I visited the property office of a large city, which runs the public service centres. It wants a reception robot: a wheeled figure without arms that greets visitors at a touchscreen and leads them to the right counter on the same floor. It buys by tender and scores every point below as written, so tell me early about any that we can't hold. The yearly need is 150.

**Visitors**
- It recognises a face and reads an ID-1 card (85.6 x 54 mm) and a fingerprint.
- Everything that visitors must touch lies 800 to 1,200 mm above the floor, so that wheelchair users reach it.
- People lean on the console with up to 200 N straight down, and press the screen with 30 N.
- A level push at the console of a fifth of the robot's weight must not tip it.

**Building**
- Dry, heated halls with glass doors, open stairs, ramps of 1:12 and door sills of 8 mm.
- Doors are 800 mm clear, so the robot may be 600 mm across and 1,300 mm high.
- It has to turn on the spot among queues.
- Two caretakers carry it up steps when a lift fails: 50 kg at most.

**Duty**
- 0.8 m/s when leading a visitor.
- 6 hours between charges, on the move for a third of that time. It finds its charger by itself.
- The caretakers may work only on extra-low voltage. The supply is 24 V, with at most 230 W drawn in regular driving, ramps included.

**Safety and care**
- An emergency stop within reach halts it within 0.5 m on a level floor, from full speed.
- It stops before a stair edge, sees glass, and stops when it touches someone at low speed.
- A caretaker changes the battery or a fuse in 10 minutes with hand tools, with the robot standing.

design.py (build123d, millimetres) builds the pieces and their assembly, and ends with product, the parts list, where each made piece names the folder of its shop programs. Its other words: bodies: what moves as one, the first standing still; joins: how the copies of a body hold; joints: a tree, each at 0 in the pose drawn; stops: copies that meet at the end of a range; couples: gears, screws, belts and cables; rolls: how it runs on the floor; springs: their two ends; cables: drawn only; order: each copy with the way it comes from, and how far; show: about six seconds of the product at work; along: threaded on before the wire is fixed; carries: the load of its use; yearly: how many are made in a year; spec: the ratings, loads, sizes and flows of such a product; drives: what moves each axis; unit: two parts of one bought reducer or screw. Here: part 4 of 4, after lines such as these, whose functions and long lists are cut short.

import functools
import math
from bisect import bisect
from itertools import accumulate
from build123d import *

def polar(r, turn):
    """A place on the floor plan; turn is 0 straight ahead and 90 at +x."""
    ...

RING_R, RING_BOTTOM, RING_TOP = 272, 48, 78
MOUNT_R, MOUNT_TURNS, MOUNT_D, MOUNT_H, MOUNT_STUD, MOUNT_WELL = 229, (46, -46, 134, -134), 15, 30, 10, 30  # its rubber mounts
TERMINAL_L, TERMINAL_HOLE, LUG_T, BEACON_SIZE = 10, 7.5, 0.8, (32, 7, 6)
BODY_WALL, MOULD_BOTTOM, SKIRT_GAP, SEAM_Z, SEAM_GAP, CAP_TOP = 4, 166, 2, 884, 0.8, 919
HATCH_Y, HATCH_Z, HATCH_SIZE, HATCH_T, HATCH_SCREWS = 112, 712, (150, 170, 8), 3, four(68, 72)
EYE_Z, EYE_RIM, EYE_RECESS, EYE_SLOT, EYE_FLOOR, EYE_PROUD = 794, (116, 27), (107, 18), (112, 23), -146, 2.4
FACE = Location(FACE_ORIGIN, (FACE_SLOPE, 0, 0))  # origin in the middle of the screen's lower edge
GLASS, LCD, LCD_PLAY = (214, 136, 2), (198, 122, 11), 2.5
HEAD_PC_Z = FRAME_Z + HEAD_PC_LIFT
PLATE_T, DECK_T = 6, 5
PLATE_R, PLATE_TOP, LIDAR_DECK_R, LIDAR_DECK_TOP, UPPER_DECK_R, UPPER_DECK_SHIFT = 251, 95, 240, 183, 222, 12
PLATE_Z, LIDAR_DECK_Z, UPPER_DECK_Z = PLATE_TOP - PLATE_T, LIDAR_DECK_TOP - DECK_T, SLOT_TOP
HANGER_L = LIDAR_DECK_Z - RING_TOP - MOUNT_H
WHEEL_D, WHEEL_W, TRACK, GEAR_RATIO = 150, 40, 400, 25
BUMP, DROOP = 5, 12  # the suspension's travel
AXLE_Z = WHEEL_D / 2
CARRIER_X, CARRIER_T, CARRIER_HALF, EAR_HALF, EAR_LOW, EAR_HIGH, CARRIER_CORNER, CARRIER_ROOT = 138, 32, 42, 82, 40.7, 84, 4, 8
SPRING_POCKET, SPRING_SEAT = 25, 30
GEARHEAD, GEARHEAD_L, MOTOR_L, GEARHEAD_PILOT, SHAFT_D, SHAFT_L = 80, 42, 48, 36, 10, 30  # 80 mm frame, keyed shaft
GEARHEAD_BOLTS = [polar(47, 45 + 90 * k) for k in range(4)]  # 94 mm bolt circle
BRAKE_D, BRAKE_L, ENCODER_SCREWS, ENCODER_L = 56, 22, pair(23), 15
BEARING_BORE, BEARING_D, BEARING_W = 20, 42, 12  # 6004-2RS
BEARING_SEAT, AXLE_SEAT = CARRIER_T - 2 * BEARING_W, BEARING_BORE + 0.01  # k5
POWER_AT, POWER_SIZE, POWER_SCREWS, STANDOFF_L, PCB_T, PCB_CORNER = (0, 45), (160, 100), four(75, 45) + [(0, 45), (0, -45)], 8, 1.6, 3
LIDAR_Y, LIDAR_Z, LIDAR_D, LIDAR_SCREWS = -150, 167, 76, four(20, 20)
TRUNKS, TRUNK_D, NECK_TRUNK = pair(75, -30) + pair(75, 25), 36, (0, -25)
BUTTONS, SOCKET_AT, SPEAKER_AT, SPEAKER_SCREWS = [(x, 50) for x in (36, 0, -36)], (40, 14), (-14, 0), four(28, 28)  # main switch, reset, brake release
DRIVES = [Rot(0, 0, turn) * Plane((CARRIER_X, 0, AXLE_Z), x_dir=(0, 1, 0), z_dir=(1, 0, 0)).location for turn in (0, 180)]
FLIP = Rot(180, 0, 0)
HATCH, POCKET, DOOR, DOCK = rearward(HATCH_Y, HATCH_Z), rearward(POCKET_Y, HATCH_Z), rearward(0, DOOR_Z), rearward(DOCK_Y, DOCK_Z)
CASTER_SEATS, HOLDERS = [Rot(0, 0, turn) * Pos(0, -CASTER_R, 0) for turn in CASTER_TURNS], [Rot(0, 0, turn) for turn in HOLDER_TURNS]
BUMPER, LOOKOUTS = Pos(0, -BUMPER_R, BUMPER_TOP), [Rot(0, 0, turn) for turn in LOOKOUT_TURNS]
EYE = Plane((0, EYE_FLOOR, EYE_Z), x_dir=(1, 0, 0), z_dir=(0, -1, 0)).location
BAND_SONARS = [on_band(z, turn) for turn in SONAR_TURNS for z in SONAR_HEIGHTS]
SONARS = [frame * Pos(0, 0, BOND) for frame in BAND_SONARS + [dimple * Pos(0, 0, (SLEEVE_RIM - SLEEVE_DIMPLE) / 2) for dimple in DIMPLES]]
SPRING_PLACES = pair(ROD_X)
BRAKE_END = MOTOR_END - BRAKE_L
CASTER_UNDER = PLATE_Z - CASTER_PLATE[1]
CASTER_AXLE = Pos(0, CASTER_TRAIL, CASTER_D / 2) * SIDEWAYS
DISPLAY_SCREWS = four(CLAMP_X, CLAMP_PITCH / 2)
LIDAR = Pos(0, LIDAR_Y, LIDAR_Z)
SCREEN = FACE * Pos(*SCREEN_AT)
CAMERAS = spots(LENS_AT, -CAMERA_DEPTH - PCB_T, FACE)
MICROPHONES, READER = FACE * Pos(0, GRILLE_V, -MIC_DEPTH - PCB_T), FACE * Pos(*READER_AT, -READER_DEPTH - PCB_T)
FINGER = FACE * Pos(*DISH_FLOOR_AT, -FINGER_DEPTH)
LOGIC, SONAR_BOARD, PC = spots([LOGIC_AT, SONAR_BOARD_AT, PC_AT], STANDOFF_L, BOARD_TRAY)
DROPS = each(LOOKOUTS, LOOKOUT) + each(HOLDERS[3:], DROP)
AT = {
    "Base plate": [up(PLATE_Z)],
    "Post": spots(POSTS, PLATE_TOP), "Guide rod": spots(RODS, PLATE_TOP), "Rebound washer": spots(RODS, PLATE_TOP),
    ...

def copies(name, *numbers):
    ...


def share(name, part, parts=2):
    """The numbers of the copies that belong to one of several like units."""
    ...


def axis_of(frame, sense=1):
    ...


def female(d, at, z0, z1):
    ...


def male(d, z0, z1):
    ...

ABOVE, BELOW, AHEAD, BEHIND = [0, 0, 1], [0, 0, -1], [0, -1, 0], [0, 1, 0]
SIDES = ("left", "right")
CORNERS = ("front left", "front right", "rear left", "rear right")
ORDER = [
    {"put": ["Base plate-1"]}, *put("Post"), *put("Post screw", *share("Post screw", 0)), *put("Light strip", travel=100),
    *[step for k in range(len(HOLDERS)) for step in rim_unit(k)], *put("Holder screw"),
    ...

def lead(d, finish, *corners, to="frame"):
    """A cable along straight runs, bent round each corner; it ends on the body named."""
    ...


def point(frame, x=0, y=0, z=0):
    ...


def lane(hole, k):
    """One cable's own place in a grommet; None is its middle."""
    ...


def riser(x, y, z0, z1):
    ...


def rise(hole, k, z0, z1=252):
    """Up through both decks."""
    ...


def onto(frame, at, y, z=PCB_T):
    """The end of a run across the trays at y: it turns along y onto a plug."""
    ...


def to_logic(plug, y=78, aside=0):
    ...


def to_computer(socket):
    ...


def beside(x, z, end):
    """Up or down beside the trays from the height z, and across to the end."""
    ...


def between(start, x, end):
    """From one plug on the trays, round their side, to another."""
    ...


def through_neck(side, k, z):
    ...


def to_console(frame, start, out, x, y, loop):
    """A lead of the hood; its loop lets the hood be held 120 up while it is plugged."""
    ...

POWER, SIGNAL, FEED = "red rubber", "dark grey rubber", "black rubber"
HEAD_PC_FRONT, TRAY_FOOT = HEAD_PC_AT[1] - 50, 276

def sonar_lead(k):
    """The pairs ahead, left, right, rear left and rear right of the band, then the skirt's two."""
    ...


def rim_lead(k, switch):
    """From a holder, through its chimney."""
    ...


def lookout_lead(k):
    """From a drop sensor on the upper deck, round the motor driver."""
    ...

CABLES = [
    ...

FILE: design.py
    lead(3, FEED, (*polar(PLATE_R + 1, 30), PLATE_TOP - 0.5), (*polar(PLATE_R + 1, 30), 146), *rise(0, 6, 146), *beside(117, TRAY_FOOT, to_logic("light"))),
    lead(3, SIGNAL, *between(to_logic("sonar", 80), -80, onto(SONAR_BOARD, (0, 22), 80, PCB_T + 7))),
    lead(4, SIGNAL, *between(to_logic("computer"), -92, to_computer(2))),
    lead(4, SIGNAL, (0, LIDAR_Y + LIDAR_D / 2, 172), (0, -92, 172), (25, -62, 148), *rise(0, 7, 148), *beside(93, TRAY_FOOT, to_computer(4))),
    *[sonar_lead(k) for k in range(len(SONARS))],
    *[rim_lead(k, 1) for k in range(len(HOLDERS))], *[lookout_lead(k) if k < len(LOOKOUTS) else rim_lead(k, 0) for k in range(len(DROPS))],
    lead(4, SIGNAL, point(EYE, z=-22), *riser(0, -70, EYE_Z, 470), (-100, -10, 470), (-100, -10, 620), *beside(-100, 620, to_computer(1))),
    lead(5, "blue rubber", *beside(90, 795, to_computer(5))[::-1], (72, -8, 812), *riser(*lane(NECK_TRUNK, 0), SEAM_Z - 45, 950), (-15, HEAD_PC_FRONT + 8, 950)),
    lead(3, SIGNAL, point(HATCH, SPEAKER_AT[0] + 20, SPEAKER_AT[1], -22), *riser(-88, HATCH_Y - 22, HATCH_Z + SPEAKER_AT[1], 805),
         *through_neck(-1, 7, 965), *riser(-58, 34, 965, HEAD_PC_Z + PCB_T + 8)),
    lead(5, SIGNAL, *to_console(SCREEN, (0, 0, -LCD[2] - 5), 30, 58, 50, -45)),
    *[lead(3, SIGNAL, *to_console(camera, (0, -11, -4), 20, x, 76, -35)) for camera, x in zip(CAMERAS, (54, -54))],
    lead(3, SIGNAL, *to_console(MICROPHONES, (0, 0, -5), 30, -62, 62, -30)),
    lead(3, SIGNAL, *to_console(READER, (0, 10, -5), 20, -58, 20, 70)),
    lead(3, SIGNAL, *to_console(FINGER, (0, 0, -12), 14, 62, 28, 70)),
    *[lead(1.2, FEED, *to_console(antenna * FLIP, (0, 0, -1), 14, x, 68, -20)) for antenna, x in zip(AT["Antenna"], (58, -58))],
]


def made(folder, material, finish, **more):
    return {"folder": folder, "material": material, "finish": finish, **more}


def bought(name, finish=None, grams=None, **more):
    return {"bought": name, **({"finish": finish} if finish else {}), **({"grams": grams} if grams else {}), **more}


WHITE, BLACK = "#f2f2f5 paint", "#161616 plastic"
ALU, SHEET_ALU, STEEL, SHEET_STEEL = "aluminium 6061-T6", "aluminium 5052-H32", "mild steel S235", "steel DC01"
GEARMOTOR = "brushless motor 24 V 60 W 3000 rpm with planetary gearbox 25:1 and spring-applied brake 0.12 N m 24 V 5 W, 80 mm frame"
CASTER, SCANNER, WHEEL = "swivel castor 65 mm with ball race, plate 60 x 60", "360 degree lidar 25 m with brushless motor, 5 V 2 W", "drive wheel 150 x 40 with rubber tyre"

product = {
    "name": "Reception robot with touchscreen console",
    "yearly": 150,
    "pieces": {
        "Base plate": made("base_plate", STEEL, "zinc steel"),
        "Post": made("post", ALU, "aluminium"),
        "Guide rod": made("guide_rod", "hardened shaft steel", "steel"),
        "Rebound washer": bought("self-adhesive rubber washer 13 x 24 x 2", "black rubber", 1, material="rubber NBR"),
        "Post screw": bought("ISO10642 M5x16"),
        "Rod screw": bought("ISO4762 M5x16"),
        "Caster plate": bought(CASTER, "zinc steel", 90),
        "Caster fork": bought(CASTER, "zinc steel", 100),
        "Caster wheel": bought(CASTER, "grey plastic", 85),
        "Caster screw": bought("ISO7380 M5x8"),
        "Wheel carrier": made("wheel_carrier", ALU, "aluminium"),
        "Axle": made("axle", "steel C45", "blackened steel"),
        "Wheel rim": bought(WHEEL, "aluminium", 370, material=ALU),
        "Tyre": bought(WHEEL, "black rubber", 250, material="rubber NR"),
        "Gearmotor": bought(GEARMOTOR, "dark grey paint", 1620, threads=female(5, GEARHEAD_BOLTS, 0, -14) + female(3, ENCODER_SCREWS, BRAKE_END, BRAKE_END + 7)),
        "Motor rotor": bought(GEARMOTOR, "steel", 285),
        "Gearhead shaft": bought(GEARMOTOR, "steel", 240),
        "Bush": bought("linear ball bushing LM12LUU, 12 x 21 x 57, sealed", "steel", 80, material="bearing steel 100Cr6"),

        "Bush clip": bought("circlip DIN 471 21 x 1.2", "blackened steel", 1.5, material="spring steel", flexible=True),
        "Bearing outer ring": bought("BEARING 6004"),
        "Bearing inner ring": bought("BEARING 6004"),
        "Bearing cover": made("bearing_cover", SHEET_STEEL, "zinc steel"),
        "Circlip": bought("circlip DIN 471 20 x 1.2", "blackened steel", 1.5, material="spring steel"),
        "Key": bought("parallel key DIN 6885 3 x 3 x 20", "steel", 1.4, material="steel C45"),
        "Gearhead bolt": bought("ISO4762 M5x45"),
        "Wheel bolt": bought("ISO4762 M6x14"),
        "Encoder": bought("magnetic incremental encoder 1024 lines, 5 V", BLACK, 30),
        "Encoder screw": bought("ISO4762 M3x8"),
        "Spring": made("spring", "spring steel", "steel"),
        "Bump stop": bought("rubber bump stop 18 x 14 with M6 stud", "black rubber", 9, material="rubber NR", threads=male(6, 0, DECK_T)),
        "Power tray": made("power_tray", SHEET_ALU, "aluminium"),
        "Switch holder": made("switch_holder", "PA12", "black plastic"),
        "Sensor holder": made("sensor_holder", "PA12", "black plastic"),
        "Holder screw": bought("ISO4762 M4x20"),
        "Bumper switch": bought("subminiature microswitch 20 x 10 x 6.5 with 30 mm leaf lever (2.5 mm to trip, 8 mm overtravel), lead and plug, 30 V 0.1 A", BLACK, 3),
        "Switch screw": bought("TAPPING 2.2x13"),
        "Drop sensor": bought("infrared time-of-flight cliff sensor, 2 degree beam, 2 m, 100 Hz, 5 V 0.3 W, with lead and plug", BLACK, 5),
        "Sensor screw": bought("TAPPING 2.2x6.5"),
        "Sensor bracket": made("sensor_bracket", "PA12", "black plastic"),
        "Sensor bracket screw": bought("ISO4762 M4x10"),
        "Battery": bought("lithium battery pack 24 V 15 Ah with protection board, thermistor, gauge, XT60 and data sockets and handle", "#1c5cc0 plastic", 3100),
        "Battery collar": made("battery_collar", "foam", "black foam"),
        "Battery strap": made("battery_strap", STEEL, "zinc steel"),
        "Battery pad": made("battery_pad", "foam", "black foam"),
        "Strap screw": bought("knurled thumb screw DIN 464 M5 x 8", "zinc steel", 15, material=STEEL, threads=male(5, 0, -8)),
        "Motor driver": bought("dual brushless motor driver 24 V 2 x 10 A with CAN and encoder inputs", "black paint", 380),
        "Driver screw": bought("ISO4762 M4x6"),
        "Power board": made("power_board", "FR4", "green plastic"),
        "Board screw": bought("ISO4762 M3x6"),
        "Lidar deck": made("lidar_deck", SHEET_ALU, "black paint"),
        "Short post": made("short_post", ALU, "aluminium"),
        "Deck screw": bought("ISO4762 M5x16"),
        "Grommet": bought("rubber grommet for a 36 hole in 5 plate", "black rubber", 4, material="rubber EPDM"),
        "Lidar bracket": made("lidar_bracket", SHEET_STEEL, "zinc steel"),
        "Lidar": bought(SCANNER, BLACK, 110, threads=female(3, LIDAR_SCREWS, 0, 6)),
        "Lidar head": bought(SCANNER, BLACK, 80),
        "Lidar screw": bought("ISO4762 M3x6"),
        "Lidar bracket screw": bought("ISO4762 M4x6"),
        "Bottom ring": made("bottom_ring", "ABS", "#f2f2f5 plastic"),
        "Light ring": made("light_ring", "acrylic", "#3f3f8f plastic"),
        "Light strip": bought("LED strip 5 mm wide, 5 V 5 W, self-adhesive, 1.6 m", "white plastic", 25),
        "Base band": made("base_band", "ABS", BLACK),
        "Ring mount": bought("rubber mount 15 x 30, 45 Shore A, with M4 stud and M4 thread", "black rubber", 9, material="rubber NR",
                             threads=male(4, MOUNT_H, MOUNT_H + MOUNT_STUD) + female(4, [(0, 0)], 0, 4)),
        "Mount hanger": bought("steel hexagon spacer M4 x 70, threaded through", "zinc steel", 16, material=STEEL, threads=female(4, [(0, 0)], 0, HANGER_L)),
        "Hanger screw": bought("ISO10642 M4x12"),
        "Cover screw": bought("ISO7380 M4x6"),
        "Slot end": made("slot_end", "PA12", WHITE),
        "Skirt guide": made("skirt_guide", "PA12", "white plastic"),
        "Block screw": bought("ISO4762 M4x12"),
        "Sensor sleeve": made("sensor_sleeve", ALU, "polished aluminium"),
        "Ultrasonic transducer": bought("ultrasonic transducer 40 kHz, 10 mm, with lead and plug", "#262626 plastic", 3),
        "Contact carrier": made("contact_carrier", "PA12", "black paint"),
        "Charging strip": made("charging_strip", "brass C260", "nickel"),
        "Carrier screw": bought("ISO10642 M3x8"),
        "Carrier insert": bought("INSERT M3x6"),
        "Strip insert": bought("INSERT M3x6"),
        "Strip screw": bought("ISO10642 M3x8"),
        "Strip terminal": bought("brass hexagon spacer M3 x 10, threaded through", "brass", 1.7, material="brass C360", threads=female(3, [(0, 0)], 0, TERMINAL_L)),
        "Ring lug": bought("crimp ring terminal M3 for 1.5 mm2", "tin", 0.6, material="copper"),
        "Lug screw": bought("ISO4762 M3x5"),
        "Dock receiver": bought("infrared dock beacon receiver with two eyes, 5 V, with lead and plug", BLACK, 3),
        "Upper deck": made("upper_deck", SHEET_ALU, "black paint"),
        "Column": made("column", "aluminium 6063-T6", "aluminium"),
        "Column bracket": made("column_bracket", STEEL, "zinc steel"),
        "Column bolt": bought("ISO4762 M8x20"),
        "Slot nut": bought("T-slot nut M5 for slot 8, with spring ball", "zinc steel", 12, material=STEEL, threads=female(5, [(0, 0)], 2.5, -7)),
        "Slot screw": bought("ISO4762 M5x12"),
        "Bracket screw": bought("ISO4762 M5x8"),
        "Fan": bought("fan 60 x 15, 12 V 1.5 W", BLACK, 40),
        "Fan guard": bought("wire finger guard 60 mm", "chrome", 9, material=STEEL),
        "Fan screw": bought("ISO4762 M4x22"),
        "Navigation computer": bought("fanless navigation computer 12 V 15 W with inertial sensor", "dark grey paint", 650),
        "Converter 12 V": bought("DC converter 24 V to 12 V 6 A", "aluminium", 130),
        "Converter 5 V": bought("DC converter 24 V to 5 V 3 A", "aluminium", 120),
        "Charger": bought("DC lithium charger 32 V to 29.4 V 4 A, constant current and voltage, with cut-off, thermistor input and CAN", "aluminium", 140),
        "Unit screw": bought("ISO4762 M3x6"),
        "Board tray": made("board_tray", SHEET_ALU, "aluminium"),
        "Standoff": bought("STANDOFF M3x8"),
        "Tie standoff": bought("STANDOFF M3x22"),
        "Tie bar": made("tie_bar", SHEET_ALU, "aluminium"),
        "Chassis board": made("chassis_board", "FR4", "green plastic"),
        "Ultrasonic interface": bought("ultrasonic interface board, 7 channels, 5 V 0.5 W", "#1c4c9c plastic", 35),
        "Body shell": made("body_shell", "PVC", WHITE),
        "Shell insert": bought("flanged brass heat-set insert M4 x 5, knurl 6.3 for a hole of 5.6", "brass", 0.9, material="brass C360", threads=female(4, [(0, 0)], -0.1, -5.1)),
        "Rear door": made("rear_door", "ABS", WHITE),
        "Door screw": bought("ISO7380 M4x8"),
        "Camera fascia": made("camera_fascia", "PA12", WHITE),
        "Depth camera": bought("structured-light depth camera, USB 5 V 2 W", BLACK, 35),
        "Depth camera screw": bought("TAPPING 2.9x9.5"),
        "Chest pad": made("chest_pad", "PA12", WHITE),
        "Chest panel": made("chest_panel", "resin", "#08080a paint"),
        "Left panel": made("left_panel", "PA12", "#262626 paint"),
        "Right panel": made("right_panel", "PA12", "#262626 paint"),
        "Side cap": made("side_cap", ALU, "chrome"),
        "Service panel": made("service_panel", SHEET_ALU, WHITE),
        "Panel spacer": bought("steel hexagon spacer M4 x 60, threaded through", "zinc steel", 14, material=STEEL, threads=female(4, [(0, 0)], 0, 60)),
        "Panel screw": bought("ISO7380 M4x8"),
        "Shoulder screw": bought("ISO4762 M4x10"),
        "Stop button": bought("emergency stop button 22 mm, latching, two break contacts 24 V 3 A", "#c0281e plastic", 40, threads=male(22, 0, -14)),
        "Stop beam": made("stop_beam", SHEET_ALU, "aluminium"),
        "Button nut": bought("panel nut M22 x 1.5", BLACK, 3, threads=female(22, [(0, 0)], 0, 5)),
        "Main switch": bought("latching push button 22 mm, 24 V 10 A", "steel", 30, threads=male(22, 0, -14)),
        "Reset button": bought("momentary push button 22 mm, make contact 24 V 3 A", "steel", 30, threads=male(22, 0, -14)),
        "Brake release button": bought("momentary push button 22 mm, two make contacts 24 V 3 A", "steel", 30, threads=male(22, 0, -14)),
        "Charge socket": bought("JACK 5.5x2.1"),
        "Socket nut": bought("ISO4035 M8x1"),
        "Loudspeaker": bought("loudspeaker 66 mm, 8 ohm 5 W", BLACK, 120, threads=female(3, SPEAKER_SCREWS, 0, -7)),
        "Speaker screw": bought("ISO7380 M3x8"),
        "Shoulder plate": made("shoulder_plate", SHEET_ALU, "aluminium"),
        "Head bracket": made("head_bracket", STEEL, "zinc steel"),
        "Shoulder cap": made("shoulder_cap", "ABS", WHITE),
        "Neck gasket": made("neck_gasket", "foam", "black foam"),
        "Console base": made("console_base", "ABS", WHITE),
        "Console top": made("console_top", "ABS", WHITE),
        "Console back": made("console_back", "ABS", WHITE),
        "Left cheek": made("left_cheek", "PA12", WHITE),
        "Right cheek": made("right_cheek", "PA12", WHITE),
        "Bracket nut": bought("CLINCH M5"),
        "Console spacer": bought("steel spacer 5.3 x 8 x 9", "zinc steel", 2, material=STEEL),
        "Console frame": made("console_frame", SHEET_ALU, "aluminium"),
        "Frame nut": bought("CLINCH M3"),
        "Computer standoff": bought("STANDOFF M3x10"),
        "Console bolt": bought("ISO4762 M5x20"),
        "Left trim": made("left_trim", SHEET_ALU, "polished aluminium"),
        "Right trim": made("right_trim", SHEET_ALU, "polished aluminium"),
        "Cheek insert": bought("INSERT M3x3"),
        "Cheek screw": bought("ISO10642 M3x16"),
        "Console computer": bought("single-board computer 12 V 8 W with heat sink, wireless network and amplifier", "green plastic", 160),
        "Computer screw": bought("ISO4762 M3x6"),
        "Antenna": bought("self-adhesive antenna 2.4 and 5 GHz", BLACK, 2),
        "Touchscreen": bought("8 inch touch display with cover glass, 12 V 4 W", "#0c0c0c plastic", 380, material="glass", threads=female(3, DISPLAY_SCREWS, -LCD[2], 5 - LCD[2])),
        "Screen gasket": made("screen_gasket", "foam", "black foam"),
        "Screen clamp": made("screen_clamp", SHEET_STEEL, "zinc steel"),
        "Clamp screw": bought("ISO4762 M3x6"),
        "Lens ring": made("lens_ring", ALU, "polished aluminium"),
        "Face camera": bought("board camera 2 megapixel with lens, USB 5 V 1 W", BLACK, 14),
        "Microphone array": bought("array of four microphones, USB 5 V", "green plastic", 8),
        "Card reader": bought("contactless card reader 13.56 MHz, USB 5 V", "#1c4c9c plastic", 12),
        "Fingerprint reader": bought("fingerprint reader, USB 5 V", BLACK, 18),
        "Module screw": bought("TAPPING 2.2x6.5"),
    },
    "bodies": {
        "frame": ["Base plate-1"],
        **{f"{side} {body}": [copy for name in names for copy in copies(name, *share(name, k))] for k, side in enumerate(SIDES) for body, names in (
            ("carrier", ("Wheel carrier", "Bush", "Bush clip", "Bearing outer ring", "Bearing cover", "Gearmotor", "Gearhead bolt", "Encoder", "Encoder screw")),
            ("wheel", ("Axle", "Bearing inner ring", "Circlip", "Key", "Gearhead shaft", "Wheel rim", "Tyre", "Wheel bolt")),
            ("rotor", ("Motor rotor",)))},
        **{f"{corner} {part}": copies(f"Caster {part}", k + 1) for k, corner in enumerate(CORNERS) for part in ("fork", "wheel")},
        "lidar head": ["Lidar head-1"],
    },
    "joins": [
        *[[copy, f"Axle-{side + 1}", "press"] for side in (0, 1) for copy in copies("Bearing inner ring", *share("Bearing inner ring", side))],
        *[[copy, tray, "press"] for k, tray in enumerate(("Power tray-1", "Board tray-1")) for copy in copies("Standoff", *share("Standoff", k))],
        *[[copy, seat, how] for name, seat, how in (
            ("Tie standoff", "Board tray-1", "press"), ("Bracket nut", "Head bracket-1", "press"),
            ("Frame nut", "Console frame-1", "press"), ("Computer standoff", "Console frame-1", "press"), ("Cheek insert", "Console top-1", "press"),
            ("Shell insert", "Body shell-1", "press"), ("Strip insert", "Contact carrier-1", "press"),
            ("Carrier insert", "Contact carrier-1", "press"), ("Screen gasket", "Console top-1", "glue"), ("Neck gasket", "Shoulder cap-1", "glue"),
            ("Rebound washer", "Base plate-1", "glue"), ("Dock receiver", "Contact carrier-1", "glue"), ("Light strip", "Base plate-1", "glue"),
            ("Light ring", "Base band-1", "glue"), ("Camera fascia", "Body shell-1", "glue"), ("Chest pad", "Body shell-1", "glue"),
            ("Chest panel", "Chest pad-1", "glue"), ("Left panel", "Body shell-1", "glue"), ("Right panel", "Body shell-1", "glue"),
            ("Lens ring", "Console top-1", "glue"), ("Antenna", "Console back-1", "glue")) for copy in copies(name)],
        ["Side cap-1", "Left panel-1", "glue"], ["Side cap-2", "Right panel-1", "glue"],
        *[[f"Bush clip-{k + 1}", f"Bush-{k // 2 + 1}", "clamp"] for k in range(len(AT["Bush clip"]))],
        ["Battery collar-1", "Base plate-1", "glue"], ["Battery collar-2", "Lidar deck-1", "glue"],
        *[[f"Battery pad-{k}", f"Battery strap-{k}", "glue"] for k in (1, 2)],
        *[[f"Sensor sleeve-{k + 1}", "Base band-1" if k < len(BAND_SONARS) else "Body shell-1", "glue"] for k in range(len(SONARS))],
        *[[f"Ultrasonic transducer-{k + 1}", f"Sensor sleeve-{k + 1}", "glue"] for k in range(len(SONARS))],
    ],
    "joints": [  # the bumper ring's give on its rubber mounts is no joint
        *[joint for side, frame in zip(SIDES, DRIVES) for joint in (
            {"name": f"{side} suspension", "type": "slide", "on": "frame", "moves": f"{side} carrier", "at": point(frame, z=CARRIER_T / 2), "axis": ABOVE,
             "range": [-DROOP, BUMP]},
            {"name": f"{side} wheel", "type": "hinge", "on": f"{side} carrier", "moves": f"{side} wheel", "at": point(frame, z=BEARING_SEAT + BEARING_W), "axis": [1, 0, 0]},
            {"name": f"{side} rotor", "type": "hinge", "on": f"{side} carrier", "moves": f"{side} rotor", "at": point(frame, z=-GEARHEAD_L), "axis": [1, 0, 0]})],
        *[joint for corner, frame in zip(CORNERS, AT["Caster fork"]) for joint in (
            {"name": f"{corner} swivel", "type": "hinge", "on": "frame", "moves": f"{corner} fork", "at": point(frame, z=CASTER_UNDER - 6), "axis": ABOVE},
            {"name": f"{corner} caster", "type": "hinge", "on": f"{corner} fork", "moves": f"{corner} wheel", "at": point(frame * CASTER_AXLE), "axis": [1, 0, 0]})],
        {"name": "lidar", "type": "hinge", "on": "frame", "moves": "lidar head", "at": point(LIDAR, z=24), "axis": ABOVE},
    ],
    "stops": [{"joint": f"{side} suspension", "at": at, "between": between} for k, side in enumerate(SIDES) for at, between in (
        (BUMP, [f"Wheel carrier-{k + 1}", f"Bump stop-{3 * k + 1}"]), (-DROOP, [f"Bush-{2 * k + 1}", f"Rebound washer-{2 * k + 1}"]))],
    "couples": [{"follows": f"{side} rotor", "drive": f"{side} wheel", "ratio": GEAR_RATIO, "between": [f"Motor rotor-{k + 1}", f"Gearhead shaft-{k + 1}"], "unit": True}
                for k, side in enumerate(SIDES)],
    "springs": [{"copy": f"Spring-{k + 1}", "from": [f"{SIDES[k]} carrier", [x, y, AXLE_Z + SPRING_SEAT]], "to": ["frame", [x, y, LIDAR_DECK_Z]]}
                for k, (x, y) in enumerate(SPRING_PLACES)],
    # 0.19 N m x 25 x 0.8 at each wheel; 120 rpm is 0.94 m/s
    "drives": [*[{"joint": f"{side} wheel", "by": [f"Gearmotor-{k + 1}", f"Gearhead shaft-{k + 1}"], "rated": 3.8, "peak": 7.6, "speed": 720, "brake": True}
                 for k, side in enumerate(SIDES)],
               {"joint": "lidar", "by": ["Lidar-1", "Lidar head-1"], "rated": 0.004, "peak": 0.01, "speed": 3600}],
    "rolls": {"along": AHEAD, "wheels": [*[[f"{side} wheel", f"Tyre-{k + 1}"] for k, side in enumerate(SIDES)],
                                         *[[f"{corner} caster", f"Caster wheel-{k + 1}"] for k, corner in enumerate(CORNERS)]]},
    "cables": CABLES,
    "order": ORDER,
    "carries": [{"on": ["Touchscreen-1"], "newtons": 30, "way": axis_of(FACE, -1)}, {"on": ["Left cheek-1", "Right cheek-1"], "newtons": 200}],  # a finger; a visitor leaning
    "show": [{"move": {"lidar": 720}, "light": True, "seconds": 1, "steady": True},
             {"move": {"roll": 700, "lidar": 2160}, "seconds": 2},
             {"move": {"left suspension": BUMP, "right suspension": BUMP, "roll": 760, "lidar": 2520}, "seconds": 0.5},
             {"move": {"left suspension": 0, "right suspension": 0, "roll": 820, "lidar": 2880}, "seconds": 0.5},
             {"move": {**{f"{corner} swivel": 180 for corner in CORNERS}, "roll": 760, "lidar": 3240}, "seconds": 0.7},
             {"move": {"roll": 0, "lidar": 4680}, "seconds": 1.8}],
    "spec": {"size": [2 * RING_R, 2 * RING_R, 1175], "grams": 40000, "volts": 24, "watts": 230, "run_hours": 6,
             "loads": [{"joint": f"{side} wheel", "newton_metres": 7.6} for side in SIDES]},
}
